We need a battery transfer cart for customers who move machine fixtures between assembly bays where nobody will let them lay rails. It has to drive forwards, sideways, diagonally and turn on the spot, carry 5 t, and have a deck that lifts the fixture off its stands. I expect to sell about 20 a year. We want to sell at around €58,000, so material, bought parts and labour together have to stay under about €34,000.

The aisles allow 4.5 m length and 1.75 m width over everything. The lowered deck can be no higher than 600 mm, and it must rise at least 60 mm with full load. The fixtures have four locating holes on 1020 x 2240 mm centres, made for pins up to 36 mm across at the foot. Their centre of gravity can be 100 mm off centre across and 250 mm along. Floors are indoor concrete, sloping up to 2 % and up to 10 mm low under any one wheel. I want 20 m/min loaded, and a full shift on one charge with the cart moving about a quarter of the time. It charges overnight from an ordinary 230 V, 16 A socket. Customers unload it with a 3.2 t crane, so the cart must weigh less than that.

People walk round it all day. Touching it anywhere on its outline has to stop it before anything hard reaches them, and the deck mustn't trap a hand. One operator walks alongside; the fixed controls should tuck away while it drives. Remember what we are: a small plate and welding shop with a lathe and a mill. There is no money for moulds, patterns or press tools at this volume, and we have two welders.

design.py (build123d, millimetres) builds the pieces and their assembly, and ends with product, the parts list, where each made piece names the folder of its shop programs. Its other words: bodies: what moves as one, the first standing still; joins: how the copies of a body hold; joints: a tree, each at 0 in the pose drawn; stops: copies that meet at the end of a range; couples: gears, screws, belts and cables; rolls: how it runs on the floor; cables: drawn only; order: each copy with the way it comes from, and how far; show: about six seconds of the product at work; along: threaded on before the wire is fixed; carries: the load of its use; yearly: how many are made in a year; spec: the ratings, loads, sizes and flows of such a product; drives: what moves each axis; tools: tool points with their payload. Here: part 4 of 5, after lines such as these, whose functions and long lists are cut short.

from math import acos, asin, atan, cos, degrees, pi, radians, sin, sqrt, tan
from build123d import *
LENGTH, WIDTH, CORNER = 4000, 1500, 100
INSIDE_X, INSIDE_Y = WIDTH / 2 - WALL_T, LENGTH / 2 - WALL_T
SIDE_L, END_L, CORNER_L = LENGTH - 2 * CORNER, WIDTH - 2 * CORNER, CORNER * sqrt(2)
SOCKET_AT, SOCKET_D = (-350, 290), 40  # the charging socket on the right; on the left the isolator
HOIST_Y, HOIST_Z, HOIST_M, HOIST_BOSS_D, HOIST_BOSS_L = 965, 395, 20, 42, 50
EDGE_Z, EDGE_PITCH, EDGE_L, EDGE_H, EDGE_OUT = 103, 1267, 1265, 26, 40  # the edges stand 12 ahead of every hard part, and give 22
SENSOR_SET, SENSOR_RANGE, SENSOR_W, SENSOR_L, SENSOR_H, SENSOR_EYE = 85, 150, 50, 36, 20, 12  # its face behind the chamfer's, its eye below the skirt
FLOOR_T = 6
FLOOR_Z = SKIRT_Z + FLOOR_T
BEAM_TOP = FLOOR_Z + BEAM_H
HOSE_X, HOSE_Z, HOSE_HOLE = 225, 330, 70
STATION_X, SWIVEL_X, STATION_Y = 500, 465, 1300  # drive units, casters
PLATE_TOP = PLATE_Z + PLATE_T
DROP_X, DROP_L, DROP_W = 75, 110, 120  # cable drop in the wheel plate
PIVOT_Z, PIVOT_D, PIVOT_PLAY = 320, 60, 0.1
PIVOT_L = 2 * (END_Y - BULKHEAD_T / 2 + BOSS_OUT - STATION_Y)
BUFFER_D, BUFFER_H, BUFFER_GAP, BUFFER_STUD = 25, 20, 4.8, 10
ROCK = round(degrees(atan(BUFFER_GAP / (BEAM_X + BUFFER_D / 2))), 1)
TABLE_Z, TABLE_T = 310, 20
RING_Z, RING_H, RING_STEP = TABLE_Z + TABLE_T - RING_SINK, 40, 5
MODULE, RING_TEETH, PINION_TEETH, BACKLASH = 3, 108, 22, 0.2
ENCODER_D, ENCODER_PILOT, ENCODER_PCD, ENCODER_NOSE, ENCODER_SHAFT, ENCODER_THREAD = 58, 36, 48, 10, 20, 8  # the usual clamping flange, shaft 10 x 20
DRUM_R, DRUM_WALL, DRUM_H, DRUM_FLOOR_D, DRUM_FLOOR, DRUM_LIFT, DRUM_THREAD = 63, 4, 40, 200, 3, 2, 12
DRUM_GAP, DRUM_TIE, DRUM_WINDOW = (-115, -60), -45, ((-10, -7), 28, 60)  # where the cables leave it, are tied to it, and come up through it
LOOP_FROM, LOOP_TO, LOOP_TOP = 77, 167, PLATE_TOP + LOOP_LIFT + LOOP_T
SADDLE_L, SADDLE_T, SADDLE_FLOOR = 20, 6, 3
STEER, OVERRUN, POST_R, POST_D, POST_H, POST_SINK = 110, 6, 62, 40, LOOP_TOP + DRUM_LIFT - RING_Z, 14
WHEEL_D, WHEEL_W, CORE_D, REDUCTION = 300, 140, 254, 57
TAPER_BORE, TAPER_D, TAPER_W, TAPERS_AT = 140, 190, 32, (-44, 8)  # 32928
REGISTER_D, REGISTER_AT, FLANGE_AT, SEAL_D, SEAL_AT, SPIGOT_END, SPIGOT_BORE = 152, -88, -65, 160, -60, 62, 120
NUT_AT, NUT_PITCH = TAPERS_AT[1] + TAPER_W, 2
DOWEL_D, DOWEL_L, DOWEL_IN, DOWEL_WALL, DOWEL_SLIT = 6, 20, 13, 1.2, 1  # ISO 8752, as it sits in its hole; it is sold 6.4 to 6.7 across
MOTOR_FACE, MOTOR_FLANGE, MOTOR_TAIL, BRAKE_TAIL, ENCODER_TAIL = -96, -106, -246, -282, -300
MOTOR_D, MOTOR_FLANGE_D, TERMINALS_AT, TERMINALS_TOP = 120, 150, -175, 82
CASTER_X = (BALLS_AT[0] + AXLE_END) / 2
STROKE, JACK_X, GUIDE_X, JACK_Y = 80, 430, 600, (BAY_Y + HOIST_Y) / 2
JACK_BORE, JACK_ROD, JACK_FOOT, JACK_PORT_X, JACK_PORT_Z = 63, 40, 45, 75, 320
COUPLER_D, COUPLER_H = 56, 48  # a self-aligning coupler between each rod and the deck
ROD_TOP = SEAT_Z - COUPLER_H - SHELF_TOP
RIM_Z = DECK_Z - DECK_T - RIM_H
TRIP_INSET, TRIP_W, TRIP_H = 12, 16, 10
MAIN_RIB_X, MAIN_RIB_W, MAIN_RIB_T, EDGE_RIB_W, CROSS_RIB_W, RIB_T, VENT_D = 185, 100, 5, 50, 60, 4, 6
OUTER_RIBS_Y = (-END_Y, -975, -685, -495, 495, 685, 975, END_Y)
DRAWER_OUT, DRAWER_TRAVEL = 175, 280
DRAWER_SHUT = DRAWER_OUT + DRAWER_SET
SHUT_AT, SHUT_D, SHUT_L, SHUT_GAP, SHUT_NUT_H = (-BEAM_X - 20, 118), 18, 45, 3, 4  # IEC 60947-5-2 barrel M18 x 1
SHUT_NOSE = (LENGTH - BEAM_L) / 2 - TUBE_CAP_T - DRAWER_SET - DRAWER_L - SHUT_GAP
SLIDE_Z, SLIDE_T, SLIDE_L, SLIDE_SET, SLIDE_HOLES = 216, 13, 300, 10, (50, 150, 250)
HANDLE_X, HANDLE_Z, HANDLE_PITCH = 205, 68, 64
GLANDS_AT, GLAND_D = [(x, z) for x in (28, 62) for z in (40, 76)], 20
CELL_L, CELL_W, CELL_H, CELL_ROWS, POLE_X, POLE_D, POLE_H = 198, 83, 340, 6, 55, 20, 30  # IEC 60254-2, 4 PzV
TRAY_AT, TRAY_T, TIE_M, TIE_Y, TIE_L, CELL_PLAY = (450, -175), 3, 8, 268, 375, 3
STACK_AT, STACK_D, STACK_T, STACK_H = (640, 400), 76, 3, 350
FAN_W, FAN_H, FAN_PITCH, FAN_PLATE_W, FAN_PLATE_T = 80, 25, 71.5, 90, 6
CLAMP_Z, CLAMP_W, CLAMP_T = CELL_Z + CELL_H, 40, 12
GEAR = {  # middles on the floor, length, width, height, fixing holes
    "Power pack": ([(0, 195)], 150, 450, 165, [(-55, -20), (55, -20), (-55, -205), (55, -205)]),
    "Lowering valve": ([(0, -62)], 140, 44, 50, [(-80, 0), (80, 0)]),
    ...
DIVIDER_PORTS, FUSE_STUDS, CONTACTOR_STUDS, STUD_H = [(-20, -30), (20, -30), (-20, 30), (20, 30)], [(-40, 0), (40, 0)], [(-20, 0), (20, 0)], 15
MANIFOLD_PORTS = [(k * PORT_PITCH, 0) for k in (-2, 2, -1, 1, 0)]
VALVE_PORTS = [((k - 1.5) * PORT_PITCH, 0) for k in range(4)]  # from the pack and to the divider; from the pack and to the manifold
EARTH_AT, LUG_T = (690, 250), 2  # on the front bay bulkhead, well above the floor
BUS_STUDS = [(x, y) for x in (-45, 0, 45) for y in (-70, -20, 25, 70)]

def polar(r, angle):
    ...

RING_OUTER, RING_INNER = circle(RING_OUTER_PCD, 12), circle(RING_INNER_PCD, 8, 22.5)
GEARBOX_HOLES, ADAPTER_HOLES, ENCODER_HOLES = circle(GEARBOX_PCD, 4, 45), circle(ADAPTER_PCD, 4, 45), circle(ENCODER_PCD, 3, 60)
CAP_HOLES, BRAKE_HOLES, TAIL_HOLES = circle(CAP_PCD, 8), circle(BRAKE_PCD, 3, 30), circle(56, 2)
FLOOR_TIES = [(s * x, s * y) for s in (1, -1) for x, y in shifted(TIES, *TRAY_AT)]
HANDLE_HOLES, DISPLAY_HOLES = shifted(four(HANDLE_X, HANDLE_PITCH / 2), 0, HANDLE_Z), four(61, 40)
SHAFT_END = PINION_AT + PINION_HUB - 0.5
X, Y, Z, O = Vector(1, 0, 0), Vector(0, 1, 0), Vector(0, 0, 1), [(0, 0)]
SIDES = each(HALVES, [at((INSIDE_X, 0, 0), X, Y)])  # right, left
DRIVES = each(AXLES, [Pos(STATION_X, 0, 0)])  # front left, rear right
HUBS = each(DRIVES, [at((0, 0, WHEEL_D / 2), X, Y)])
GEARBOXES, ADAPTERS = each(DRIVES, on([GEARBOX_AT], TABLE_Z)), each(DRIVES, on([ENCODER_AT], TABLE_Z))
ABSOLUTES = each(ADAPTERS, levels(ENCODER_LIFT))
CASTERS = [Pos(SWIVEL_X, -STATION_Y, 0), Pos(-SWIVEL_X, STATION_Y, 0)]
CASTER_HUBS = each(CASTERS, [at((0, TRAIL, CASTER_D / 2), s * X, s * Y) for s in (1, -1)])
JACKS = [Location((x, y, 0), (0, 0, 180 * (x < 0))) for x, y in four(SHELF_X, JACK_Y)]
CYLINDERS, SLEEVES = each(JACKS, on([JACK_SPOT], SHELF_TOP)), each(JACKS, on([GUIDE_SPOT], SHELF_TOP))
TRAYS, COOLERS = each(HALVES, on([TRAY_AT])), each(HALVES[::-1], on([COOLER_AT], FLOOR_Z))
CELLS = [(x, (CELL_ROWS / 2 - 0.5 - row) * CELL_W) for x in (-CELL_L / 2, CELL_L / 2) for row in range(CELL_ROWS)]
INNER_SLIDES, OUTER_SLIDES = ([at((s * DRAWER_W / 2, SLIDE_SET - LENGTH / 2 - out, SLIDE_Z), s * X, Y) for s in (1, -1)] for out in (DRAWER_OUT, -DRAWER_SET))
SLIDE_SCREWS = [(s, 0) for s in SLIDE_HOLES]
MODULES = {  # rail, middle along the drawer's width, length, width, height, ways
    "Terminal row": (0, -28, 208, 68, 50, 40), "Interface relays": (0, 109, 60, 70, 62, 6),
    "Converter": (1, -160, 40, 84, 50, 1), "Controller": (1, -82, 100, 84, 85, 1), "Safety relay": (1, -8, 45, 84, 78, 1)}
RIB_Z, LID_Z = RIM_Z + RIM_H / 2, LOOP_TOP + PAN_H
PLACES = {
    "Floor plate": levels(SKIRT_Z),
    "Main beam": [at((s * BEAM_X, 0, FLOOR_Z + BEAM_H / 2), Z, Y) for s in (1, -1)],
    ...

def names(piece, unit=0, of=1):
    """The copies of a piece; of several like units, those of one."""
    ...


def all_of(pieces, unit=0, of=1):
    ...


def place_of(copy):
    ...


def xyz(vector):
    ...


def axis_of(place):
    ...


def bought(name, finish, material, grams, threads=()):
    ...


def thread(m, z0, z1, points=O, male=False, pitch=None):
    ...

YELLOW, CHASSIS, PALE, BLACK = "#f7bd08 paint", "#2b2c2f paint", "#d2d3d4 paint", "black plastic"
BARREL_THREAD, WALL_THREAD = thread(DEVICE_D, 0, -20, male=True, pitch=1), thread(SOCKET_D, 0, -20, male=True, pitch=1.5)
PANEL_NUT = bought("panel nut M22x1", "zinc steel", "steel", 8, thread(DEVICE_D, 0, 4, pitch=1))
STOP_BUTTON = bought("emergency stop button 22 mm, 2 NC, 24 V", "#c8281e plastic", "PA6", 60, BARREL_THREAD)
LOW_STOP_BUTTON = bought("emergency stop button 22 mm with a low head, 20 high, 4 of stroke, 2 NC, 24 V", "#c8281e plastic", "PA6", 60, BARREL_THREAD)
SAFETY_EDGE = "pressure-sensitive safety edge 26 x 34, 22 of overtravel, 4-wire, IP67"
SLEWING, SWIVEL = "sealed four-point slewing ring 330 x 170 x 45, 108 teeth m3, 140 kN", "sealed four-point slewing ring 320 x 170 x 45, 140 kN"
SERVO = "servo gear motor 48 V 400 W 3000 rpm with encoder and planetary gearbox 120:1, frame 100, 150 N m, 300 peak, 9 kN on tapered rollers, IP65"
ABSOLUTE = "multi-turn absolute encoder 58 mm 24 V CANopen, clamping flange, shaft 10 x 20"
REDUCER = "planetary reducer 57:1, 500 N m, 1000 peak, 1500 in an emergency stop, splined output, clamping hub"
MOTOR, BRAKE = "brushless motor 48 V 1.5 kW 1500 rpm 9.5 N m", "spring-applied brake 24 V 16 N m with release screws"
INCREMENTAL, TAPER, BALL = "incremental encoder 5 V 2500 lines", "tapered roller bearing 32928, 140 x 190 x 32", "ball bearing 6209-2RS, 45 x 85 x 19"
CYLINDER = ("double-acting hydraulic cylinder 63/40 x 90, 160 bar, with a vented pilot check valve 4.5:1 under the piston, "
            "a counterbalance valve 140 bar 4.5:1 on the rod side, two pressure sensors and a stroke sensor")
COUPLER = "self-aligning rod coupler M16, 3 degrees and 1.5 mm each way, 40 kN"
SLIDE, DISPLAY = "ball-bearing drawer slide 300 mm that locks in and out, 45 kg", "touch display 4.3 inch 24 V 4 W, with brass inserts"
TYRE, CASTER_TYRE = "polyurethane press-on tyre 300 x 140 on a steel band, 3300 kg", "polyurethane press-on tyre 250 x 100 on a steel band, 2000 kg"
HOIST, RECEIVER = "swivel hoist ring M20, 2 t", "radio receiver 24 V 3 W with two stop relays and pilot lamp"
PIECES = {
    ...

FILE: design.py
    **{piece: {"bought": size} for size, pieces in {
        "ISO4762 M3x8": "Motor encoder screw", "ISO4762 M4x20": "Switch screw, Sensor screw", "ISO4762 M4x30": "Fan screw", "ISO4762 M5x80": "Tray screw", "ISO4762 M5x14": "Drive screw",
        "ISO4762 M5x45": "Brake screw", "ISO4762 M6x12": "Foot screw, Earth screw", "ISO4762 M6x16": "Cooling plate screw", "ISO4762 M6x20": "Flange screw",
        "ISO4762 M6x30": "Motor screw", "ISO4762 M8x20": "Keeper screw", "ISO4762 M8x25": "Gearbox screw", "ISO4762 M10x30": "Hub cap screw",
        "ISO4762 M10x35": "Cylinder screw", "ISO4762 M10x40": "Spigot screw, Sleeve screw", "ISO4762 M12x30": "Axle screw", "ISO4762 M12x40": "Ring screw",
        "ISO4762 M12x45": "Turntable screw, Swivel screw", "ISO4762 M16x35": "Stop screw", "ISO4762 M16x40": "Rod screw", "ISO4762 M20x50": "Post screw",
        "ISO7380 M3x6": "Display screw, Board screw", "ISO7380 M4x6": "Inner slide screw, DIN rail screw",
        "ISO7380 M4x10": "Outer slide screw, Handle screw, Mounting screw", "ISO7380 M4x12": "Steering encoder screw", "ISO7380 M6x12": "Retainer screw",
        "ISO7380 M5x8": "Rail screw, Guard screw", "ISO7380 M5x12": "Drum screw", "ISO7380 M5x35": "Saddle screw", "ISO7380 M10x20": "Pinion screw",
        "ISO7380 M10x40": "Cone screw", "ISO4026 M4x10": "Set screw",
        f"ROD M{TIE_M}x{TIE_L}": "Tie rod", f"ISO7040 M{TIE_M}": "Tie nut", "STANDOFF M4x10": "Plate standoff", "STANDOFF M3x10": "Board standoff",
    }.items() for piece in pieces.split(", ")},
    "Panel screw": {"bought": "ISO10642 M6x12", "finish": YELLOW},
    "Reducer dowel": bought(f"ISO 8752 slotted spring pin {DOWEL_D} x {DOWEL_L}, heavy duty", "blackened steel", "spring steel", 3),
    "Pinion washer": bought("ISO 7093 wide washer 10.5 x 30 x 2.5", "zinc steel", "steel", 12),
    "Sleeve washer": bought("DIN 7349 thick washer 10.5 x 25 x 4", "zinc steel", "steel", 13),
    "Tray spacer": bought("spacer sleeve 5.3 x 12 x 20", "zinc steel", "steel", 14),
    "Lid spacer": bought("spacer sleeve 5.3 x 12 x 45", "zinc steel", "steel", 32),
    "Cable saddle": bought("screw-on cable saddle 16 wide and 36 deep with its tie", BLACK, "PA6", 9),
    "Rocker shim": bought("pack of DIN 988 shim rings 60 x 75, chosen at assembly", "steel", "steel", 47),
    "Rocker bush": bought("self-lubricating graphite-plugged bronze flange bush 60 x 75 x 50", "bronze", "bronze", 720),
    "Guide bush": bought("self-lubricating graphite-plugged bronze bush 50 x 60 x 50", "bronze", "bronze", 310),
    "Post wiper": bought("metal-cased rod wiper 50 x 60 x 7 NBR", "black rubber", "rubber NBR", 20),
    "Hub plug": bought("sealing end cap 62 x 8 NBR", "black rubber", "rubber NBR", 25),
    "Safety edge": bought(f"{SAFETY_EDGE}, {EDGE_L} long", "black rubber", "rubber EPDM", 720),
    "End safety edge": bought(f"{SAFETY_EDGE}, {END_L} long", "black rubber", "rubber EPDM", 740),
    "Corner sensor": bought(f"self-testing infrared time-of-flight obstacle sensor {SENSOR_W} x {SENSOR_L} x {SENSOR_H}, fan of 90 by 4 degrees, set to {SENSOR_RANGE} mm "
                            "within 10, 30 ms, two contacts that are closed while the field is clear, 24 V 1 W, IP67", "black anodised aluminium", "aluminium", 80),
    "Trip edge": bought("self-adhesive miniature safety edge 16 x 10, trips in 2, 4-wire, IP65, made up as a ring of 10.6 m", "black rubber", "rubber EPDM", 1300),
    "Grommet": bought("push-in grommet 4 x 8", "black rubber", "rubber EPDM", 1),
    "Window trim": bought("U-section edge trim for 12 mm plate, 560 long", "black rubber", "rubber EPDM", 75),
    "Drop trim": bought("U-section edge trim for 20 mm plate, 440 long", "black rubber", "rubber EPDM", 75),
    "Hose grommet": bought("open grommet for a 70 mm hole in 12 mm plate", "black rubber", "rubber EPDM", 15),
    "Earth terminal": bought("ring terminal M6 with a serrated washer, for the earth wires", "zinc steel", "copper", 2),
    "Hoist swivel": bought(HOIST, "blackened steel", "steel", 500, thread(HOIST_M, 0, -30, male=True)),
    "Hoist ring": bought(HOIST, "#d2321e paint", "steel", 180),
    "Corner stop button": LOW_STOP_BUTTON, "Drawer stop button": STOP_BUTTON, "Corner nut": PANEL_NUT, "Face nut": PANEL_NUT,
    "Corner lamp": bought("LED signal lamp 22 mm, green behind a white lens, 24 V 1 W", "white plastic", "PC", 35, BARREL_THREAD),
    "Charging socket": bought("charging socket M40, 230 V 16 A, 2 poles and earth, IP67", "chrome", "brass", 220, WALL_THREAD),
    "Isolator": bought("key battery isolator switch M40, 48 V 200 A", "chrome", "brass", 260, WALL_THREAD),
    "Wall nut": bought("panel nut M40x1.5", "zinc steel", "steel", 35, thread(SOCKET_D, 0, 6, pitch=1.5)),
    "Buffer": bought("rubber buffer 25 x 20, M6 x 10", "black rubber", "rubber NR", 20, thread(6, 0, -BUFFER_STUD, male=True)),
    "Limit switch": bought("inductive proximity switch 40 x 26 x 12, range 4 mm, 24 V", "#e07818 plastic", "PBT-GF30", 30),
    "Steering inner ring": bought(SLEWING, "steel", "steel", 7500),
    "Steering toothed ring": bought(SLEWING, "steel", "steel", 10000, thread(12, RING_H, RING_H - 25, RING_OUTER)),
    "Swivel inner ring": bought(SWIVEL, "steel", "steel", 7500),
    "Swivel outer ring": bought(SWIVEL, "steel", "steel", 9500, thread(12, RING_H, RING_H - 25, RING_OUTER)),
    "Steering motor": bought(SERVO, "black paint", "aluminium", 7200),
    "Steering shaft": bought(SERVO, "steel", "steel", 580, thread(10, SHAFT_END, SHAFT_END - 22)),
    "Steering encoder": bought(ABSOLUTE, "aluminium", "aluminium", 300, thread(4, 0, -ENCODER_THREAD, ENCODER_HOLES)),
    "Encoder shaft": bought(ABSOLUTE, "steel", "steel", 40),
    "Drive tyre": bought(TYRE, "#2a2a2a rubber", "TPU", 2700), "Drive tyre band": bought(TYRE, "steel", "steel", 4450),
    "Caster tyre": bought(CASTER_TYRE, "#2a2a2a rubber", "TPU", 1500), "Caster tyre band": bought(CASTER_TYRE, "steel", "steel", 2600),
    "Reducer case": bought(REDUCER, "steel", "steel", 7400), "Reducer input": bought(REDUCER, "steel", "steel", 900),
    "Reducer output": bought(REDUCER, "steel", "steel", 2000),
    "Traction stator": bought(MOTOR, "black paint", "aluminium", 7000, thread(5, MOTOR_TAIL, MOTOR_TAIL + 12, BRAKE_HOLES)),
    "Traction rotor": bought(MOTOR, "steel", "steel", 3400),
    "Brake magnet": bought(BRAKE, "zinc steel", "steel", 1700, thread(3, BRAKE_TAIL, BRAKE_TAIL + 8, TAIL_HOLES)),
    "Brake disc": bought(BRAKE, "dark grey paint", "steel", 200),
    "Motor encoder": bought(INCREMENTAL, BLACK, "PBT-GF30", 60), "Code wheel": bought(INCREMENTAL, "aluminium", "aluminium", 15),
    "Wheel bearing cone": bought(TAPER, "steel", "steel", 1600), "Wheel bearing cup": bought(TAPER, "steel", "steel", 950),
    "Caster bearing inner": bought(BALL, "steel", "steel", 180), "Caster bearing outer": bought(BALL, "steel", "steel", 240),
    "Hub seal": bought("radial lip seal 160 x 190 x 15 NBR", "black rubber", "rubber NBR", 190),
    "Lock nut": bought("lock nut KML 28, M140x2", "steel", "steel", 950, thread(TAPER_BORE, 0, 21, pitch=NUT_PITCH)),
    "Cylinder barrel": bought(CYLINDER, "black paint", "steel", 7000),
    "Cylinder rod": bought(CYLINDER, "chrome", "steel", 2200, thread(16, ROD_TOP, ROD_TOP - 30)),
    "Coupler stud": bought(COUPLER, "blackened steel", "steel", 150, thread(16, 0, -24, male=True)),
    "Coupler case": bought(COUPLER, "blackened steel", "steel", 630, thread(16, COUPLER_H, COUPLER_H - 24)),
    "Power pack": bought("hydraulic power pack 48 V 1.2 kW, 6 l/min, 4/2 valve, relief at 80 bar up and 45 down, 2.5 l tank", "black paint", "aluminium", 14000),
    "Lowering valve": bought("counterbalance valve 130 bar 3:1 in a four-port line body, G3/8", "aluminium", "aluminium", 900),
    "Flow divider": bought("four-way gear flow divider and combiner with a relief valve at 100 bar in each section, G3/8", "aluminium", "aluminium", 3000),
    "Return manifold": bought("five-port manifold, G3/8 at 35 mm", "aluminium", "aluminium", 750),
    "Cell packer": bought("self-adhesive closed-cell foam sheet 380 x 320 x 4", "black rubber", "foam", 70),
    "Fan": bought("brushless fan 80 x 25, 48 V 4 W, 70 m3/h, with tacho lead and finger guard, IP68", BLACK, "PBT-GF30", 100),
    "Battery cell": bought("sealed lead-acid traction cell 4 PzV 240, 2 V 240 Ah, with insulated poles", BLACK, "PP", 17500),
    "Traction drive": bought("brushless motor drive 48 V 40 A, 80 A peak, CANopen, safe torque off, IP65", "black anodised aluminium", "aluminium", 1900),
    "Steering drive": bought("servo drive 48 V 12 A, 30 A peak, CANopen, limit inputs, safe torque off, IP65", "black anodised aluminium", "aluminium", 800),
    "Charger": bought("on-board battery charger 230 V to 48 V 30 A, fused on both sides, with drive interlock and a monitored fan output, IP65", "aluminium", "aluminium", 5500),
    "Main fuse": bought("fuse 125 A 80 V in its sealed holder, IP65", BLACK, "PBT-GF30", 250),
    "Contactor": bought("sealed main contactor 48 V 200 A with mirror contact, coil 24 V, IP67", BLACK, "PBT-GF30", 650),
    "Precharge resistor": bought("aluminium-housed precharge resistor 47 ohm 50 W, IP65", "aluminium", "aluminium", 90),
    "Distribution block": bought("covered distribution block 200 A with live, switched and return bars and branch fuses, IP65", "grey plastic", "PA6", 1200),
    "Terminal box": bought("terminal box 150 x 140 x 80 with 48 ways, a CANopen node of 12 analogue inputs and keyed sockets, IP65", "grey plastic", "PC", 950),
    "Junction box": bought("junction box 120 x 80 x 55 with keyed sockets, IP65", "grey plastic", "PC", 300),
    "Remote": bought("radio remote handset with 8 two-step keys, a stop button and its own cells", "#e2502d plastic", "PA6", 220),
    "Inner slide": bought(SLIDE, "zinc steel", "steel", 170, thread(4, 0, 5, SLIDE_SCREWS)),
    "Outer slide": bought(SLIDE, "zinc steel", "steel", 260, thread(4, SLIDE_T, 8.6, SLIDE_SCREWS)),
    "Handle": bought("bow handle, 64 mm centres, M4", "chrome", "steel", 55, thread(4, 0, 11, [(0, -HANDLE_PITCH / 2), (0, HANDLE_PITCH / 2)])),
    "Selector": bought("selector switch 22 mm with detents, 24 V", BLACK, "PA6", 45, BARREL_THREAD),
    "Key switch": bought("three-position key switch 22 mm under a cap, 48 V 6 A", "aluminium", "zinc", 110, BARREL_THREAD),

    "Buzzer": bought("panel buzzer 22 mm, 24 V", BLACK, "PA6", 25, BARREL_THREAD),
    "Display": bought(DISPLAY, BLACK, "ABS", 240, thread(3, 0, 5.5, DISPLAY_HOLES)), "Screen": bought(DISPLAY, "#b9d6dc plastic", "glass", 20),
    "Gland": bought("cable gland M20x1.5", BLACK, "PA6", 10, thread(GLAND_D, 0, -10, male=True, pitch=1.5)),
    "Gland nut": bought("gland nut M20x1.5", BLACK, "PA6", 3, thread(GLAND_D, 0, 5, pitch=1.5)),
    "Drawer switch": bought(f"inductive safety switch M{SHUT_D}x1 x {SHUT_L}, range 5 mm, surely off at 7, two monitored outputs, PL d, 24 V, IP67", "chrome", "brass", 70,
                            thread(SHUT_D, SHUT_NOSE, SHUT_NOSE - SHUT_L, male=True, pitch=1)),
    "Drawer switch nut": bought(f"panel nut M{SHUT_D}x1", "chrome", "brass", 8, thread(SHUT_D, 0, SHUT_NUT_H, pitch=1)),
    "DIN rail": bought("top-hat rail 35 x 7.5, 280 long", "zinc steel", "steel", 95),
    "Terminal row": bought("terminal block of 80 fused and plain clip-on ways in two decks, 24 V", "#4d86c4 plastic", "PA6", 480),
    "Interface relays": bought("row of 6 clip-on interface relays 24 V", "#4d86c4 plastic", "PA6", 200),
    "Converter": bought("clip-on DC converter 48 V to 24 V 10 A", BLACK, "PC", 280),
    "Controller": bought("clip-on PLC 24 V 6 W with CANopen", BLACK, "PC", 380),
    "Safety relay": bought("clip-on configurable two-channel safety relay 24 V with 20 inputs and contactor feedback", BLACK, "PC", 300),
    "Receiver": bought(RECEIVER, "#e8862a plastic", "PA6", 320), "Receiver lamp": bought(RECEIVER, "#ff3a1e plastic", "PC", 8),
}
PIECES["Floor plate"]["threads"] = thread(TIE_M, FLOOR_T, 0, FLOOR_TIES)
PIECES["Hub spigot"]["threads"] = thread(TAPER_BORE, SPIGOT_END, NUT_AT, male=True, pitch=NUT_PITCH)

# ---- Bodies and joints
STATIONS = ("front", "rear")
BODIES = {
    "frame": ["Floor plate-1"],
    "deck": all_of("Deck plate, Side rim, End rim, Corner rim, Main rib, Edge rib, End rib, Corner rib, Trip edge, Outer rib, Inner rib, Lift seat, Cone doubler, "
                   "Hatch cover, Side cover, Cover bar, Jack cover, Locating cone, Cone screw, Remote, Guide post, Stop washer, Stop screw, Post screw, "
                   "Rod screw, Coupler case, Coupler stud, Cylinder rod"),
    "drawer": all_of("Drawer body, Drawer face, Drawer back, Inner slide, Inner slide screw, Handle, Handle screw, Selector, Drawer stop button, Key switch, "
                     "Buzzer, Face nut, Display, Screen, Display screw, Gland, Gland nut, Plate standoff, Mounting plate, Mounting screw, DIN rail, DIN rail screw, "
                     "Drawer switch, Drawer switch nut, Receiver, Receiver lamp, Board standoff, Relay board, Board screw, " + ", ".join(MODULES)),
    "rocker": all_of("Rocker cheek, Rocker boss, Rocker bush")
    + all_of("Wheel plate, Drop trim, Ring screw, Limit switch, Switch screw, Steering toothed ring, Swivel outer ring, Tray spacer, Loop tray, Loop wall, "
             "Loop lid, Lid spacer, Tray screw, Cable saddle, Saddle screw", 0, 2),
}
JOINTS = [
    {"name": "lift", "type": "slide", "on": "frame", "moves": "deck", "at": xyz(SLEEVES[0].position), "axis": [0, 0, 1], "range": [0, STROKE]},
    {"name": "drawer", "type": "slide", "on": "frame", "moves": "drawer", "at": xyz(OUTER_SLIDES[0].position), "axis": [0, 1, 0],
     "range": [DRAWER_SHUT - DRAWER_TRAVEL, DRAWER_SHUT], "holds_by": ["Inner slide-1", "Outer slide-1"]},
    # The floor turns the rocker, by 16 mm up or down at each station
    {"name": "rocker", "type": "hinge", "on": "frame", "moves": "rocker", "at": [0, -STATION_Y, PIVOT_Z], "axis": [0, 1, 0], "range": [-ROCK, ROCK], "holds_by": "load"},
]
STOPS = [{"joint": "lift", "at": 0, "between": ["Outer rib-1", "Deck pad-6"]}, {"joint": "lift", "at": STROKE, "between": ["Stop washer-1", "Jack shelf-1"]},
         {"joint": "drawer", "at": DRAWER_SHUT, "between": ["Inner slide-1", "Outer slide-1"]},
         {"joint": "drawer", "at": DRAWER_SHUT - DRAWER_TRAVEL, "between": ["Inner slide-1", "Outer slide-1"]},
         {"joint": "rocker", "at": ROCK, "between": ["Rocker cheek-1", "Buffer-2"]}, {"joint": "rocker", "at": -ROCK, "between": ["Rocker cheek-1", "Buffer-4"]}]
COUPLES, WHEELS = [], []
# All four cylinders lift, at 60 and 70 bar, and their valves hold them both ways
MOTORS = [{"joint": "lift", "by": ["Cylinder barrel-1", "Cylinder rod-1"], "rated": 74000, "peak": 87000, "speed": 8, "brake": True}]


def hinge(name, parent, place, members, axis=None, **more):
    BODIES[name] = members
    JOINTS.append({"name": name, "type": "hinge", "on": parent, "moves": name, "at": xyz(place.position), "axis": axis or xyz(axis_of(place)), **more})


for u, (end, carrier) in enumerate(zip(STATIONS, ("rocker", "frame"))):
    steer, wheel, n = f"{end} steering", f"{end} wheel", u + 1
    hinge(steer, carrier, DRIVES[u] * Pos(0, 0, RING_Z), all_of(
        "Turntable, Fork cheek, Fork gusset, Stop post, Cable drum, Drum screw, Cable shield, Pinion guard, Guard screw, "
        "Steering inner ring, Turntable screw, Steering motor, Gearbox screw, Encoder flange, Flange screw, Steering encoder, "
        "Steering encoder screw, Hub spigot, Reducer case, Traction stator, Brake magnet, Motor encoder, Wheel bearing cone, Bearing spacer, Lock nut, Spigot screw, "
        "Reducer dowel, Motor screw, Brake screw, Motor encoder screw", u, 2), range=[-STEER, STEER])
    hinge(f"{end} pinion", steer, GEARBOXES[u], all_of("Steering shaft, Steering pinion, Pinion washer, Pinion screw", u, 2))
    hinge(f"{end} encoder", steer, ABSOLUTES[u], all_of("Encoder shaft, Encoder pinion, Set screw", u, 2))
    hinge(wheel, steer, HUBS[u], all_of("Drive wheel core, Drive tyre, Drive tyre band, Hub cap, Reducer output, Wheel bearing cup, Hub seal, Hub cap screw, Hub plug", u, 2), [1, 0, 0])
    hinge(f"{end} rotor", steer, HUBS[u] * Pos(0, 0, TERMINALS_AT), all_of("Traction rotor, Reducer input, Brake disc, Code wheel", u, 2), [1, 0, 0])
    hinge(f"{end} swivel", carrier, CASTERS[u] * Pos(0, 0, RING_Z), all_of(
        "Caster plate, Caster leg, Caster rib, Swivel inner ring, Swivel screw, Caster axle, Caster spacer, Caster bearing inner, Axle washer, Axle screw", u, 2))
    WHEELS.append([wheel, f"Drive tyre-{n}"])
    for k, side in ((2 * u, "right"), (2 * u + 1, "left")):
        hinge(f"{end} caster wheel {side}", f"{end} swivel", CASTER_HUBS[k] * Pos(0, 0, CASTER_X),
              all_of("Caster wheel core, Caster tyre, Caster tyre band, Tyre retainer, Retainer screw, Caster bearing outer", k, 4), [1, 0, 0])
        WHEELS.append([f"{end} caster wheel {side}", f"Caster tyre-{k + 1}"])
    COUPLES += [{"follows": f"{end} pinion", "drive": steer, "ratio": RING_TEETH / PINION_TEETH, "between": [f"Steering pinion-{n}", f"Steering toothed ring-{n}"]},
                {"follows": f"{end} encoder", "drive": steer, "ratio": RING_TEETH / PINION_TEETH, "between": [f"Encoder pinion-{n}", f"Steering toothed ring-{n}"]},
                {"follows": f"{end} rotor", "drive": wheel, "ratio": REDUCTION, "between": [f"Reducer input-{n}", f"Reducer output-{n}"], "unit": True}]
    MOTORS += [{"joint": steer, "by": [f"Steering motor-{n}", f"Steering shaft-{n}"], "rated": 600, "peak": 1200, "speed": 30},
               {"joint": wheel, "by": [f"Traction stator-{n}", f"Traction rotor-{n}"], "rated": 500, "peak": 1000, "speed": 158, "brake": True}]


# ---- Joins. Welds are MAG, and the skin's seams are ground flush. Screws in metal and the hubs' lock nuts go in with threadlocker.
def nearest(pieces, partners, how, count=1):
    """Joins each copy to the partners whose origins stand nearest to its own."""
    away = lambda a, b: (place_of(a).position - place_of(b).position).length
    return [[a, b, how] for a in all_of(pieces) for b in sorted(all_of(partners), key=lambda b: away(a, b))[:count]]


def every(pieces, partners, how):
    return [[a, b, how] for a in all_of(pieces) for b in all_of(partners)]


def in_turn(piece, partner, how):
    """Joins the copies of a piece to its partner's, an equal share to each."""
    return [[a, b, how] for k, b in enumerate(names(partner)) for a in names(piece, k, len(PLACES[partner]))]


JOINS = [
    *every("Main beam, Bay bulkhead, Side wall, Crate chock, Vent stack", "Floor plate", "weld"),
    *every("Bay bulkhead, Hoist bulkhead, End bulkhead", "Main beam, Side wall", "weld"), *nearest("Beam cap", "Main beam", "weld"),
    *nearest("Corner plate", "Side wall", "weld"), *nearest("Corner plate", "Front wall, Rear wall", "weld"), *in_turn("Panel tab", "Side wall", "weld"),
    *in_turn("Sensor tab", "Corner plate", "weld"),
    *in_turn("Side sill", "Side wall", "weld"), *nearest("Side sill", "Bay bulkhead", "weld"), *nearest("Side sill", "Hoist bulkhead", "weld"),
    *nearest("Side sill", "End bulkhead", "weld"), *in_turn("Panel tab", "Side sill", "weld"),
    *nearest("End sill", "Front wall, Rear wall", "weld"), *in_turn("Sill strut", "End sill", "weld"), *in_turn("Sill strut", "Beam cap", "weld"),
    *every("Rear bracket", "Rear wall", "weld"), *nearest("Rear bracket", "End bulkhead", "weld"), *nearest("Rear bracket", "End sill", "weld"),
    *in_turn("Crate side", "Battery tray", "weld"), *in_turn("Fan plate", "Vent stack", "weld"), *in_turn("Loop wall", "Loop tray", "weld"),
    *in_turn("Hoist boss", "Side wall", "weld"), *nearest("Hoist boss, Jack shelf", "Hoist bulkhead", "weld"), *nearest("Jack shelf", "Bay bulkhead", "weld"),
    *nearest("Deck pad", "Bay bulkhead, End bulkhead", "weld"), *nearest("Pivot boss", "Hoist bulkhead, End bulkhead", "weld"),
    *every("Drawer bracket", "Front wall", "weld"), *nearest("Drawer bracket", "End bulkhead", "weld"),
    *in_turn("Rocker stop", "Main beam", "weld"), *every("Cable trough", "Main beam", "weld"), *in_turn("Hose grommet", "Bay bulkhead", "snap"),
    *nearest("Window trim", "Bay bulkhead, Hoist bulkhead, End bulkhead", "snap"), *in_turn("Drop trim", "Wheel plate", "snap"),
    *every("Axle cheek", "Main beam", "weld"), *nearest("Axle cheek, Rocker cheek", "Wheel plate", "weld"),
    *nearest("Rocker boss", "Rocker cheek", "weld"), *in_turn("Rocker bush", "Rocker boss", "press"),
    *nearest("Fork cheek, Fork gusset, Stop post, Cable shield", "Turntable", "weld"), *in_turn("Fork gusset", "Fork cheek", "weld"),
    *nearest("Caster leg, Caster rib", "Caster plate", "weld"), *in_turn("Caster rib", "Caster leg", "weld"),
    *in_turn("Drive tyre band", "Drive wheel core", "press"), *in_turn("Wheel bearing cup", "Drive wheel core", "press"), *in_turn("Hub seal", "Drive wheel core", "press"),
    *in_turn("Reducer dowel", "Hub spigot", "press"), *in_turn("Hub plug", "Hub cap", "press"),
    # These three slide on: the reducer's and the brake's hub over a key, the code wheel with its own screw
    *in_turn("Reducer input", "Traction rotor", "press"), *in_turn("Brake disc", "Traction rotor", "press"), *in_turn("Code wheel", "Traction rotor", "press"),
    *in_turn("Caster tyre band", "Caster wheel core", "press"), *in_turn("Caster bearing outer", "Caster wheel core", "press"),
    *in_turn("Guide bush", "Guide sleeve", "press"), *in_turn("Post wiper", "Guide sleeve", "press"),
    *in_turn("Safety edge", "Edge rail", "snap"), *in_turn("End safety edge", "End edge rail", "snap"), *nearest("Grommet", "Edge rail, End edge rail", "press"),
    *every("Main rib, Edge rib, End rib, Corner rib, Outer rib, Inner rib, Cone doubler, Side rim, End rim, Corner rim", "Deck plate", "weld"),
    *in_turn("Outer rib", "Main rib", "weld"), *in_turn("Outer rib", "Edge rib", "weld"), *every("Inner rib", "Main rib", "weld"),
    *nearest("Corner rim", "Side rim", "weld"), *nearest("Corner rim", "End rim", "weld"), *nearest("Lift seat", "Outer rib", "weld", 2),
    *every("Main rib", "End rib", "weld"), *nearest("Corner rib", "Edge rib", "weld"), *nearest("Corner rib", "End rib", "weld"),
    *in_turn("Side rim", "Edge rib", "weld"), *in_turn("End rim", "End rib", "weld"), *in_turn("Corner rim", "Corner rib", "weld"),
    *every("Trip edge", "Edge rib, End rib", "glue"), *in_turn("Cover bar", "Side cover", "weld"),
    *nearest("Cone doubler", "Main rib", "weld"), *nearest("Cone doubler", "Edge rib", "weld"),
    *nearest("Side cover", "Main rib", "rests"), *nearest("Side cover", "Edge rib", "rests"), *nearest("Side cover", "Outer rib", "rests"),
    *nearest("Jack cover", "Outer rib", "rests", 2), *[["Hatch cover-2", rib, "rests"] for rib in names("Main rib")],
    ["Hatch cover-1", "Deck plate-1", "rests"], ["Hatch cover-1", "Jack cover-2", "rests"], ["Remote-1", "Deck plate-1", "rests"],
    *every("Drawer face, Drawer back", "Drawer body", "weld"),
    *[[packer, wall, "glue"] for packer, wall in zip(names("Cell packer"), ("Crate side-1", "Battery tray-1", "Crate side-3", "Battery tray-2"))],
    *every("Plate standoff", "Drawer body", "press"), *every("Board standoff", "Mounting plate", "press"),  # both are clinched in
    *[[f"{name}-1", f"DIN rail-{rail + 1}", "snap"] for name, (rail, *_) in MODULES.items()],
]


# ---- Order of assembly
def put(pieces, way=1, travel=60, unit=0, of=1):
    """Steps for the copies of these pieces. A way of 1 or -1 is along each copy's own z."""
    steps = []
    for piece in pieces.split(", "):
        ways = {}
        for copy in names(piece, unit, of):
            ways.setdefault(tuple(xyz(axis_of(place_of(copy)) * way if way in (1, -1) else way)), []).append(copy)
        steps += [{"put": some, "from": list(side), "travel": travel} for side, some in ways.items()]
    return steps


def lowered(pieces, travel):
    """Steps for copies that come down from above, then along their own z."""
    return [{"put": step["put"], "path": [[v * travel for v in step["from"]], [0, 0, 250]]} for step in put(pieces)]


def together(members, way, travel):
    return [{"put": members, "from": xyz(way), "travel": travel}]


def group(name, steps, way, travel):
    return [{"group": name, "steps": steps}, *together(["@" + name], way, travel)]


def bearing(rings, k, way, travel):
    return together([f"{ring}-{k}" for ring in rings], way, travel)


def drive_unit(u):
    out, part, mine = axis_of(HUBS[u]), dict(unit=u, of=2), lambda pieces: all_of(pieces, u, 2)
    rings = ("Wheel bearing cone", "Wheel bearing cup")
    wheel = [*put("Drive wheel core", **part), *together(mine("Drive tyre, Drive tyre band"), out, 150), *bearing(rings, 2 * u + 1, -out, 70),
             *put("Bearing spacer", 1, 90, **part), *bearing(rings, 2 * u + 2, out, 70), *put("Hub seal", -1, 40, **part)]
    fork = [*put("Turntable", **part), *put("Fork cheek, Fork gusset, Cable shield", -Z, 60, **part), *put("Stop post", **part)]
    gear = [*together(mine("Steering motor, Steering shaft"), -Z, 60), *put("Steering pinion, Pinion washer, Pinion screw", **part)]
    encoder = [*put("Encoder flange", **part), *together(mine("Steering encoder, Encoder shaft"), -Z, 80), *put("Steering encoder screw, Encoder pinion, Set screw", **part)]

    def from_below(name, steps, side):
        """With its pinion on, past the traction motor and up through the turntable; it is changed in the same way in the cart."""
        aside = (Z.cross(out) * side - out) * 25
        return [{"group": name, "steps": steps}, {"put": ["@" + name], "path": [[0, 0, -62], xyz(aside), [0, 0, -300]]}]

    return group(f"{STATIONS[u]} drive unit", [
        *fork, *put("Hub spigot", 1, 220, **part), *put("Spigot screw", **part), *put("Reducer dowel", -1, 40, **part),
        *group(f"{STATIONS[u]} drive wheel", wheel, out, 220), *put("Lock nut", **part),
        *together(mine("Reducer case, Reducer input, Reducer output"), -out, 330), *together(mine("Traction stator, Traction rotor"), -out, 170),
        *put("Motor screw", 1, 150, **part), *together(mine("Brake magnet, Brake disc"), -out, 60), *put("Brake screw", **part),
        *together(mine("Motor encoder, Code wheel"), -out, 30), *put("Motor encoder screw, Hub cap, Hub cap screw, Hub plug", **part),
        *together(mine("Steering inner ring, Steering toothed ring"), Z, 100), *put("Turntable screw", **part),
        *from_below(f"{STATIONS[u]} steering gear", gear, 1),
        *[{"put": names("Gearbox screw", 2 * u + k, 4), "path": [[0, 0, -40], xyz(Z.cross(out) * aside), xyz(out * -250)]} for k, aside in enumerate((65, -65))],
        *from_below(f"{STATIONS[u]} steering encoder", encoder, -1), *put("Flange screw", **part),
        *put("Pinion guard", -1, 190, **part), *put("Guard screw", **part),
    ], -Z, 430)


def caster(u):
    part, steps = dict(unit=u, of=2), []
    for k in (2 * u, 2 * u + 1):
        out, rings = axis_of(CASTER_HUBS[k]), ("Caster bearing inner", "Caster bearing outer")
        wheel = [*put("Caster wheel core", 1, 60, k, 4), *together(all_of("Caster tyre, Caster tyre band", k, 4), out, 100), *bearing(rings, 2 * k + 1, -out, 40),
                 *together([f"Caster spacer-{2 * k + 2}"], out, 80), *bearing(rings, 2 * k + 2, out, 40), *put("Tyre retainer, Retainer screw", 1, 30, k, 4)]
        steps += [*together([f"Caster spacer-{2 * k + 1}"], out, 120), *group(f"caster wheel {k + 1}", wheel, out, 100), *put("Axle washer, Axle screw", 1, 40, k, 4)]
    return group(f"{STATIONS[u]} caster", [
        *put("Caster plate", **part), *put("Caster leg, Caster rib", -Z, 60, **part), *put("Caster axle", 1, 250, **part), *steps,
        *together(all_of("Swivel inner ring, Swivel outer ring", u, 2), Z, 60), *put("Swivel screw", **part)], -Z, 400)


def battery(u):
    cells = [step for cell in names("Battery cell", u, 2) for step in together([cell], Z, 400)]
    return group(f"battery {u + 1}", [*put("Battery tray, Crate side, Cell packer", 1, 30, u, 2), *cells], Z, 420)


DRAWER_STEPS = [
    *put("Drawer body, Drawer face, Drawer back"), *put("Plate standoff", -1, 20),
    *[step for k, side in enumerate((X, -X)) for step in together(all_of("Inner slide, Outer slide", k, 2), side, 30)], *lowered("Inner slide screw", 40),
    *put("Handle"), *lowered("Handle screw", 40), *put("Selector, Drawer stop button, Key switch, Buzzer, Face nut, Gland"), *put("Gland nut", 1, 15),
    *together(all_of("Display, Screen"), -Y, 50), *lowered("Display screw", 50),
    *group("mounting plate", [*put("Mounting plate"), *put("Board standoff", -1, 20)], Z, 160), *put("DIN rail", 1, 160),
    *together(all_of("Receiver, Receiver lamp"), Z, 160), *put("Mounting screw, DIN rail screw, Relay board, Board screw, " + ", ".join(MODULES), 1, 160),
    *put("Drawer switch"), *put("Drawer switch nut", 1, 30)]
DECK_STEPS = [
    *put("Deck plate"), *put("Main rib, Inner rib, Outer rib, Cone doubler, Edge rib, End rib, Corner rib", -Z, 100),
    *put("Lift seat, Side rim, End rim, Corner rim, Trip edge", -Z, 100),
    *put("Locating cone, Cone screw"), *put("Guide post", -1), *put("Post screw")]
ORDER = [
    *put("Floor plate, Main beam, Beam cap"), *put("Cable trough", -1),
    *put("Bay bulkhead, Hoist bulkhead, End bulkhead, Jack shelf, Crate chock, Vent stack, Fan plate, Deck pad, Rocker stop", Z, 350), *put("Side sill"),
    *group("rear axle", [*put("Wheel plate", 1, 60, 1, 2), *put("Axle cheek")], Z, 200), *put("Pivot boss", -1), *put("Hoist boss", Z, 80),
    *[step for k in (0, 1) for step in group(f"side wall {k + 1}", [*put("Side wall", 1, 60, k, 2), *put("Panel tab", -1, 20, k, 2)], axis_of(SIDES[k]), 60)],
    *put("Sill strut, End sill"), *put("Drawer bracket", -Y), *put("Rear bracket", Y), *put("Front wall, Rear wall, Corner plate"), *put("Sensor tab", -1, 20),
    *put("Buffer", 1, 150), *put("Window trim, Hose grommet", 1, 30),
    *group("rocker", [*put("Wheel plate", 1, 60, 0, 2), *put("Rocker cheek, Rocker boss, Rocker bush")], Z, 200), *put("Rocker shim", Z, 150),
    {"put": ["Rocker pin-1"], "path": [[0, PIVOT_L + 260, 0], [0, 0, 200]]}, *put("Keeper", Z, 100), *put("Keeper screw", 1, 30),
    *drive_unit(0), *drive_unit(1), *caster(0), *caster(1),
    *put("Ring screw, Limit switch, Switch screw, Drop trim, Tray spacer"),
    *[step for u in (0, 1) for step in group(f"{STATIONS[u]} cable pan", put("Loop tray, Loop wall", Z, 60, u, 2), Z, 100)],
    *put("Cable drum, Drum screw, Cable saddle, Saddle screw, Lid spacer, Loop lid, Tray screw", 1, 100),
    *[step for k in range(4) for step in [
        *group(f"guide {k + 1}", put("Guide sleeve, Guide bush, Post wiper", 1, 70, k, 4), Z, 300),
        *together(all_of("Cylinder barrel, Cylinder rod", k, 4), Z, 300), *together(all_of("Coupler stud, Coupler case", k, 4), Z, 130)]],
    *put("Cylinder screw, Cooling plate, Cooling plate screw, Traction drive, Steering drive, Drive screw, " + ", ".join(GEAR), 1, 350),
    *lowered("Junction box", 40), *put("Foot screw, Earth terminal, Earth screw, Fan, Fan screw", 1, 100), *battery(0), *battery(1),
    *put("Tie rod, Battery clamp, Tie nut", 1, 350),
    *put("Charging socket, Isolator"), *put("Wall nut", 1, 50), *put("Corner stop button, Corner lamp, Corner nut"),
    *put("Corner sensor", -1, 30), *put("Sensor screw", 1, 30),
    *group("drawer", DRAWER_STEPS, -Y, 370), *put("Outer slide screw", 1, 20), *put("Edge rail, End edge rail, Rail screw"), *put("Grommet", -1, 15),
    *put("Safety edge, End safety edge, Side panel, Panel screw"),
    *[step for k in range(4) for step in together(all_of("Hoist swivel, Hoist ring", k, 4), axis_of(SIDES[k // 2]), 50)],
    # The sleeves are screwed down last, from below, where the deck's posts have put them
    *group("deck", DECK_STEPS, Z, 420), *put("Rod screw, Sleeve washer, Sleeve screw, Stop washer, Stop screw"),
    *[step for k in range(4) for step in group(f"side cover {k + 1}", put("Side cover, Cover bar", -1, 30, k, 4), Z, 60)], *put("Jack cover, Hatch cover, Remote"),
]

# ---- Cables and hoses
# 48 V, 125 A: 24 cells > main fuse > isolator > two contactors in series > the distribution block's switched bar > its fused branches > return bar > cells.
#   The first contactor closes, the resistor across the second charges the drives, and then the second closes.
#   Each traction drive 40 A, 80 peak (2 x 10 mm2); each steering drive 12 A, 30 peak (2 x 2.5); power pack 31 A (2 x 10), only at a standstill.
#   Ahead of the contactors, the block's live bar feeds the controls (10 A fuse).
#   The charger's 30 A (2 x 6) go to the battery's side of the isolator. Its interlock contact is in the stop chain: plugged in, the cart can't move.
#   230 V, 16 A: charging socket > charger. The socket's earth and the charger's case are wired to the earth screw, on bare metal of a bulkhead.
#   48 V, 0.2 A: charger > both fans. It charges only while both tachos run, and lets them run on for an hour; each blows 30 m3/h where 1.6 are needed.
# 24 V, 10 A: live bar > terminal box > key switch > converter > terminal row, for the controller, safety relay, receiver, display and relay board.
#   The safety relay feeds the drawer switch; the input node's supply goes on through both junction boxes to the four corner sensors.
# Traction motor: traction drive, by three single cores of 10 mm2; its encoder: the same drive, by a screened cable.
# Brakes: 24 V > two contacts of the safety relay > an interface relay > terminal box > a lead of its own to each; no drive feeds them.
# Steering servo: steering drive, by a cable of 4 x 1.5 mm2; its own encoder, the absolute encoder and both limit switches: the same drive, by a lead each.
# All four drives: controller, by CAN through the terminal box.
# First contactor's coil, pump relay, the valve that lowers and corner lamps: the relay board's four outputs. Second coil: an interface relay.
# Each cylinder's stroke sensor and two pressure sensors: the input node in the terminal box, and from there by CAN.
# Four cables join the terminal box to the drawer, each through its own gland; their 46 cores in use land on the row's 80 ways:
#   supply, 2 x 1.5 mm2; CAN, a screened pair with its ground; stops, 25 x 0.5 (buttons 4, safety edges 16, trip edge 4);
#   controls, 25 x 0.5 (charger 2, mirror contacts 2, coils 3, pump, valve and lamps 3, brakes 2, safe torque off 3, the node's supply 2).
# Stop chain, in two channels: five stop buttons, the remote's stop button by the receiver's two relays, eight safety edges, four corner sensors,
#   the drawer switch, charger > safety relay.
#   It breaks both coils, the brakes' supply and all four drives' safe torque off (yellow leads), and resets only if both mirror contacts have closed.
#   The edges are four groups, one a side. With one group pressed, the key switch lets the cart creep away from that side.
#   Each corner sensor has a contact in both loops of its end's edge, and so stops the cart as that edge does; without power its contacts are open.
#   The drawer switch has two inputs and a lead of its own. Unless the drawer is shut the cart neither drives, steers nor lifts, and no key overrides that.
#   The trip edge is a fifth group, which stops the pump and lets the deck rise only.
# The cart runs only while a key of the remote is held, and at creep, 4 m/min: it stops in 8 of the edges' 22 mm.
#   The keys' second step, 25 m/min and 0.1 m to stop, works only with the key switch turned on to its third position, for an aisle that is closed off.
# The deck moves only while a key is held, and the buzzer sounds. It halts 25 above its pads until the key is pressed again,
#   3 short of the stop washers, and wherever the four strokes differ by more than 3.
# Oil, up: pack > the lowering valve's check > flow divider > under the four pistons; rod sides > their counterbalance valves > manifold > pack.
#   Down: the 4/2 valve feeds the rod sides. The lowering valve, on the divider's common line, opens only at 23 bar there (34 empty); all four
#   pilot checks are open by 20, so the divider is always under pressure and meters the four alike. At rest each piston is locked both ways.
# Each steering's eight cables wind and unwind on edge between drum and saddle: 1100 long, where the stops need 1000 wound and leave room for 1155 unwound.
# Elsewhere cables are tied to the frame; ties and plugs, the batteries' among them, are left out
CABLES = []


def lead(d, *way, place=Location(), finish="black rubber"):
    """Straight runs through these points, with bends of four diameters. A name says which body carries the points after it, a number their bends' radius."""
    body, radius, spots = "frame", 4 * d, []
    for item in way:
        if isinstance(item, str):
            body = item
        elif isinstance(item, int):
            radius = item
        else:
            spots.append((body, radius, item if isinstance(item, Vector) else (place * Pos(*item)).position))
    runs = [b[2] - a[2] for a, b in zip(spots, spots[1:])]
    through = [[spots[0][0], xyz(spots[0][2]), xyz(runs[0].normalized())]]
    for (body, radius, corner), come, go in zip(spots[1:], runs, runs[1:]):
        back = min(radius * tan(radians(come.get_angle(go)) / 2), 0.49 * come.length, 0.49 * go.length)
        ends = ((-back, come), (back, go)) if back > 0.5 else ((0, come),)
        through += [[body, xyz(corner + run.normalized() * s), xyz(run.normalized())] for s, run in ends]
    CABLES.append({"d": d, "finish": finish, "through": [*through, [spots[-1][0], xyz(spots[-1][2]), xyz(runs[-1].normalized())]]})


def strand(way, offset):
    """The corners of one cable of a bundle, which starts at this offset from the bundle's middle."""
    corners, moved = [Vector(p) for p in way if isinstance(p, tuple)], []
    runs = [(b - a).normalized() for a, b in zip(corners, corners[1:])]
    for corner, come, go in zip(corners[1:], runs, runs[1:]):
        mitre = (come + go).normalized()
        moved.append(tuple(corner + offset - come * offset.dot(mitre) / come.dot(mitre)))
        offset -= mitre * 2 * offset.dot(mitre)
    moved.append(tuple(corners[-1] + offset))
    return [moved.pop(0) if isinstance(item, tuple) else item for item in way[1:]]


def spot(copy, x=0, y=0, z=0):
    return (place_of(copy) * Pos(x, y, z)).position


def top(name, x=0, y=0, stud=False, copy=1):
    return spot(f"{name}-{copy}", x, y, GEAR[name][3] + STUD_H * stud)


def over(d, start, end, z, *via, body="frame", **more):
    """Rises from one terminal to the height z, runs level, and drops on to the other."""
    lead(d, body, start, *[Vector(x, y, z) for x, y in ((start.X, start.Y), *via, (end.X, end.Y))], end, **more)


def bus(k):
    return top("Distribution block", *BUS_STUDS[k], stud=True)


RED, ORANGE, GREY, SAFETY, EARTH_WIRE, ROPE = "red rubber", "orange rubber", "grey rubber", "yellow rubber", "green rubber", "#3b2a20 paint"
LINK_Z, POLE_R, UNDER_RIBS = CLAMP_Z + 20, POLE_D / 2, RIM_Z - 25
NEAR_POLE, FAR_POLE, FIRST_ROW = CELL_L / 2 - POLE_X, CELL_L / 2 + POLE_X, CELLS[0][1]
for tray in TRAYS:  # links from cell to cell
    for side in (-1, 1):
        for row in range(CELL_ROWS - 1):
            x, y = side * (NEAR_POLE if row % 2 else FAR_POLE), FIRST_ROW - row * CELL_W
            lead(10, (x, y - POLE_R, LINK_Z), (x, y - CELL_W + POLE_R, LINK_Z), place=tray)
    lead(10, (POLE_R - NEAR_POLE, -FIRST_ROW, LINK_Z), (NEAR_POLE - POLE_R, -FIRST_ROW, LINK_Z), place=tray)
INNER_POLE, OUTER_POLE, POLE_Y = TRAY_AT[0] - NEAR_POLE, TRAY_AT[0] + NEAR_POLE, TRAY_AT[1] + FIRST_ROW + POLE_R
FUSE_IN, FUSE_OUT = (top("Main fuse", *p, stud=True) for p in FUSE_STUDS[::-1])
MAIN_IN, MAIN_LINK, SECOND_IN, MAIN_OUT = (top("Contactor", *p, stud=True, copy=n) for n in (1, 2) for p in CONTACTOR_STUDS)
BEHIND_WALL, (SOCKET_Y, SOCKET_Z) = INSIDE_X - 30, SOCKET_AT
CHARGER_Y = GEAR["Charger"][0][0][1]
SERIES = [(INNER_POLE, POLE_Y, LINK_Z), (INNER_POLE, 120, LINK_Z), (215, 120, UNDER_RIBS), (215, 0, UNDER_RIBS)]
lead(10, *SERIES, *[(-x, -y, z) for x, y, z in SERIES[::-1]])
lead(10, (-OUTER_POLE, -POLE_Y, LINK_Z), (-OUTER_POLE, FUSE_IN.Y, LINK_Z), (FUSE_IN.X, FUSE_IN.Y, 300), FUSE_IN, finish=RED)
lead(10, FUSE_OUT, (FUSE_OUT.X, FUSE_OUT.Y, SOCKET_Z + 6), (-BEHIND_WALL, FUSE_OUT.Y, SOCKET_Z + 6), (-BEHIND_WALL, -SOCKET_Y - 20, SOCKET_Z + 6), finish=RED)
lead(10, (-BEHIND_WALL, -SOCKET_Y - 20, SOCKET_Z - 6), (-BEHIND_WALL, MAIN_IN.Y, SOCKET_Z - 6), (MAIN_IN.X, MAIN_IN.Y, SOCKET_Z - 6), MAIN_IN, finish=RED)
over(10, MAIN_LINK, SECOND_IN, 275, finish=RED)
over(10, MAIN_OUT, bus(1), 275, finish=RED)
for x, stud in ((-20, SECOND_IN), (20, MAIN_OUT)):  # precharge
    end = stud + Y * 8 - Z * 6
    lead(3, top("Precharge resistor", x), (end.X, top("Precharge resistor").Y, end.Z), end, finish=RED)
lead(8, MAIN_IN - Y * 8 - Z * 6, (MAIN_IN.X, -350, MAIN_IN.Z - 6), (MAIN_IN.X, -350, 300), (bus(5).X, bus(5).Y, 300), bus(5), finish=RED)  # to the live bar
lead(10, (OUTER_POLE, POLE_Y, LINK_Z), (OUTER_POLE, 145, LINK_Z), (185, 145, 394), (120, 0, 394), (-130, 0, 394), (-230, -110, 394), (bus(3).X, bus(3).Y, 394), bus(3))
over(12, bus(10), top("Power pack", 0, -130), 366, (-120, -110), finish=ORANGE)
lead(6, top("Charger", -120, -60), (330, CHARGER_Y - 60, 384), (160, 110, 384), (100, 15, 384), (-190, 15, 384), (-190, -115, 384),
     (FUSE_OUT.X, -115, 384), (FUSE_OUT.X, -115, FUSE_OUT.Z - 6), FUSE_OUT + Y * 8 - Z * 6, finish=RED)
over(6, top("Charger", -120, -45), bus(7), 376, (150, 120), (90, 30), (-205, 30), (-205, -100))
over(5, top("Charger", -120, -20), top("Terminal box", 62, -28), 362, (170, 140), (170, -380), finish=SAFETY)  # interlock
lead(10, top("Charger", 120, 0), (570, CHARGER_Y, SOCKET_Z), (BEHIND_WALL, CHARGER_Y, SOCKET_Z), (BEHIND_WALL, SOCKET_Y + 20, SOCKET_Z), finish=ORANGE)
EARTH = spot("Earth terminal-1", z=LUG_T / 2)
lead(4, (BEHIND_WALL, SOCKET_Y - 20, SOCKET_Z), (BEHIND_WALL, EARTH.Y + 40, SOCKET_Z), (EARTH.X, EARTH.Y + 6, EARTH.Z + 30), EARTH + Z * 6, finish=EARTH_WIRE)
lead(4, EARTH - Z * 6, (EARTH.X, EARTH.Y + 10, EARTH.Z - 45), (EARTH.X, CHARGER_Y, EARTH.Z - 45), (EARTH.X, CHARGER_Y, FLOOR_Z + 10),
     spot("Charger-1", GEAR["Charger"][1] / 2, 0, 10), finish=EARTH_WIRE)
over(6, bus(8), top("Terminal box", -55, 50), 364)
for n in (1, 2):  # coil and mirror contact
    over(5, top("Terminal box", -62, 25 * (2 - n)), top("Contactor", 0, -22, copy=n), 380 - 7 * n, (-400, -330), finish=GREY)
over(6, top("Terminal box", 0, 55), top("Power pack", 50, 35), 300, (52, -270), (52, -100), finish=GREY)
VALVE = [top("Lowering valve", *port, stud=True) for port in VALVE_PORTS]
over(12, top("Power pack", -40, 35), VALVE[0], 346)  # piston-side hoses
over(12, VALVE[1], top("Flow divider", 0, 0), 275)
over(10, top("Power pack", 10, 35), VALVE[2], 348)  # rod-side hoses
over(10, VALVE[3], top("Return manifold", *MANIFOLD_PORTS[4], stud=True), 270, (VALVE[3].X, -205))
for n, (x, via) in enumerate(((100, []), (70, [(STACK_AT[0] - 120, 330), (-60, 330), (-60, -STACK_AT[1])])), 1):  # fans
    start, end = top("Charger", x, 60), spot(f"Fan-{n}", (-1) ** n * FAN_W / 2, 0, FAN_H / 2)
    lead(4, start, *[(u, v, RIM_Z - 12) for u, v in ((start.X, start.Y), *via, (end.X + (-1) ** n * 40, end.Y))], end + X * (-1) ** n * 40, end, finish=GREY)
# The trip edge's lead is clipped along a rib, and hangs in a loop for the deck's stroke
TRIP_Y, TRIP_PLUG = OUTER_RIBS_Y[3] - CROSS_RIB_W / 2 - 3, top("Terminal box", 66, -45)
lead(4, "deck", (WIDTH / 2 - TRIP_INSET - TRIP_W, TRIP_Y, RIM_Z - 4), (670, TRIP_Y, RIM_Z - 4), (620, TRIP_Y, RIB_Z), (400, TRIP_Y, RIB_Z), 50, (400, TRIP_Y, 140),
     "frame", (290, TRIP_Y, 140), 16, (290, TRIP_Y, BEAM_TOP + 5), (150, TRIP_PLUG.Y, BEAM_TOP + 5), (TRIP_PLUG.X, TRIP_PLUG.Y, BEAM_TOP + 5), TRIP_PLUG, finish=SAFETY)

for k, jack in enumerate(JACKS):  # two hoses and a signal cable to each cylinder
    sx, sy = (1 if v > 0 else -1 for v in (jack.position.X, jack.position.Y))
    port, plug = top("Flow divider", *DIVIDER_PORTS[k], stud=True), top("Terminal box", sx * 30, sy * 20)
    for d, start, z in ((12, port, JACK_PORT_Z), (5, plug, JACK_PORT_Z + 20)):
        lead(d, start, (start.X, start.Y, z), (sx * HOSE_X, start.Y, z), (sx * HOSE_X, sy * JACK_Y, z), (sx * (JACK_X - JACK_PORT_X), sy * JACK_Y, z),
             finish="black rubber" if d > 5 else GREY)
    port, lane, z = top("Return manifold", *MANIFOLD_PORTS[k], stud=True), sx * (HOSE_X - 12), JACK_PORT_Z + 31
    lead(10, port, (port.X, port.Y, z), (lane, port.Y + sy * 70, z), (lane, sy * (JACK_Y + 12), z), (sx * (JACK_X - JACK_PORT_X), sy * (JACK_Y + 12), z))

LOW_Z, LOOP_Z, HIGH_Z, CROSS_Z, CHANNEL_Z, RISE_X = TABLE_Z + 9, LOOP_TOP + SADDLE_T + 16.5, PLATE_TOP + 15, 368, 200, -160
BORE_X = DRUM_WINDOW[0][0]

LOOP = [(BORE_X, -DRUM_R - 5), (45, -DRUM_R - 5), *[polar((LOOP_FROM + (LOOP_TO - LOOP_FROM) * k / 15) / cos(radians(15)), 30 * k - 15) for k in range(16)]]
DROP = DROP_X - 9 - STATION_X
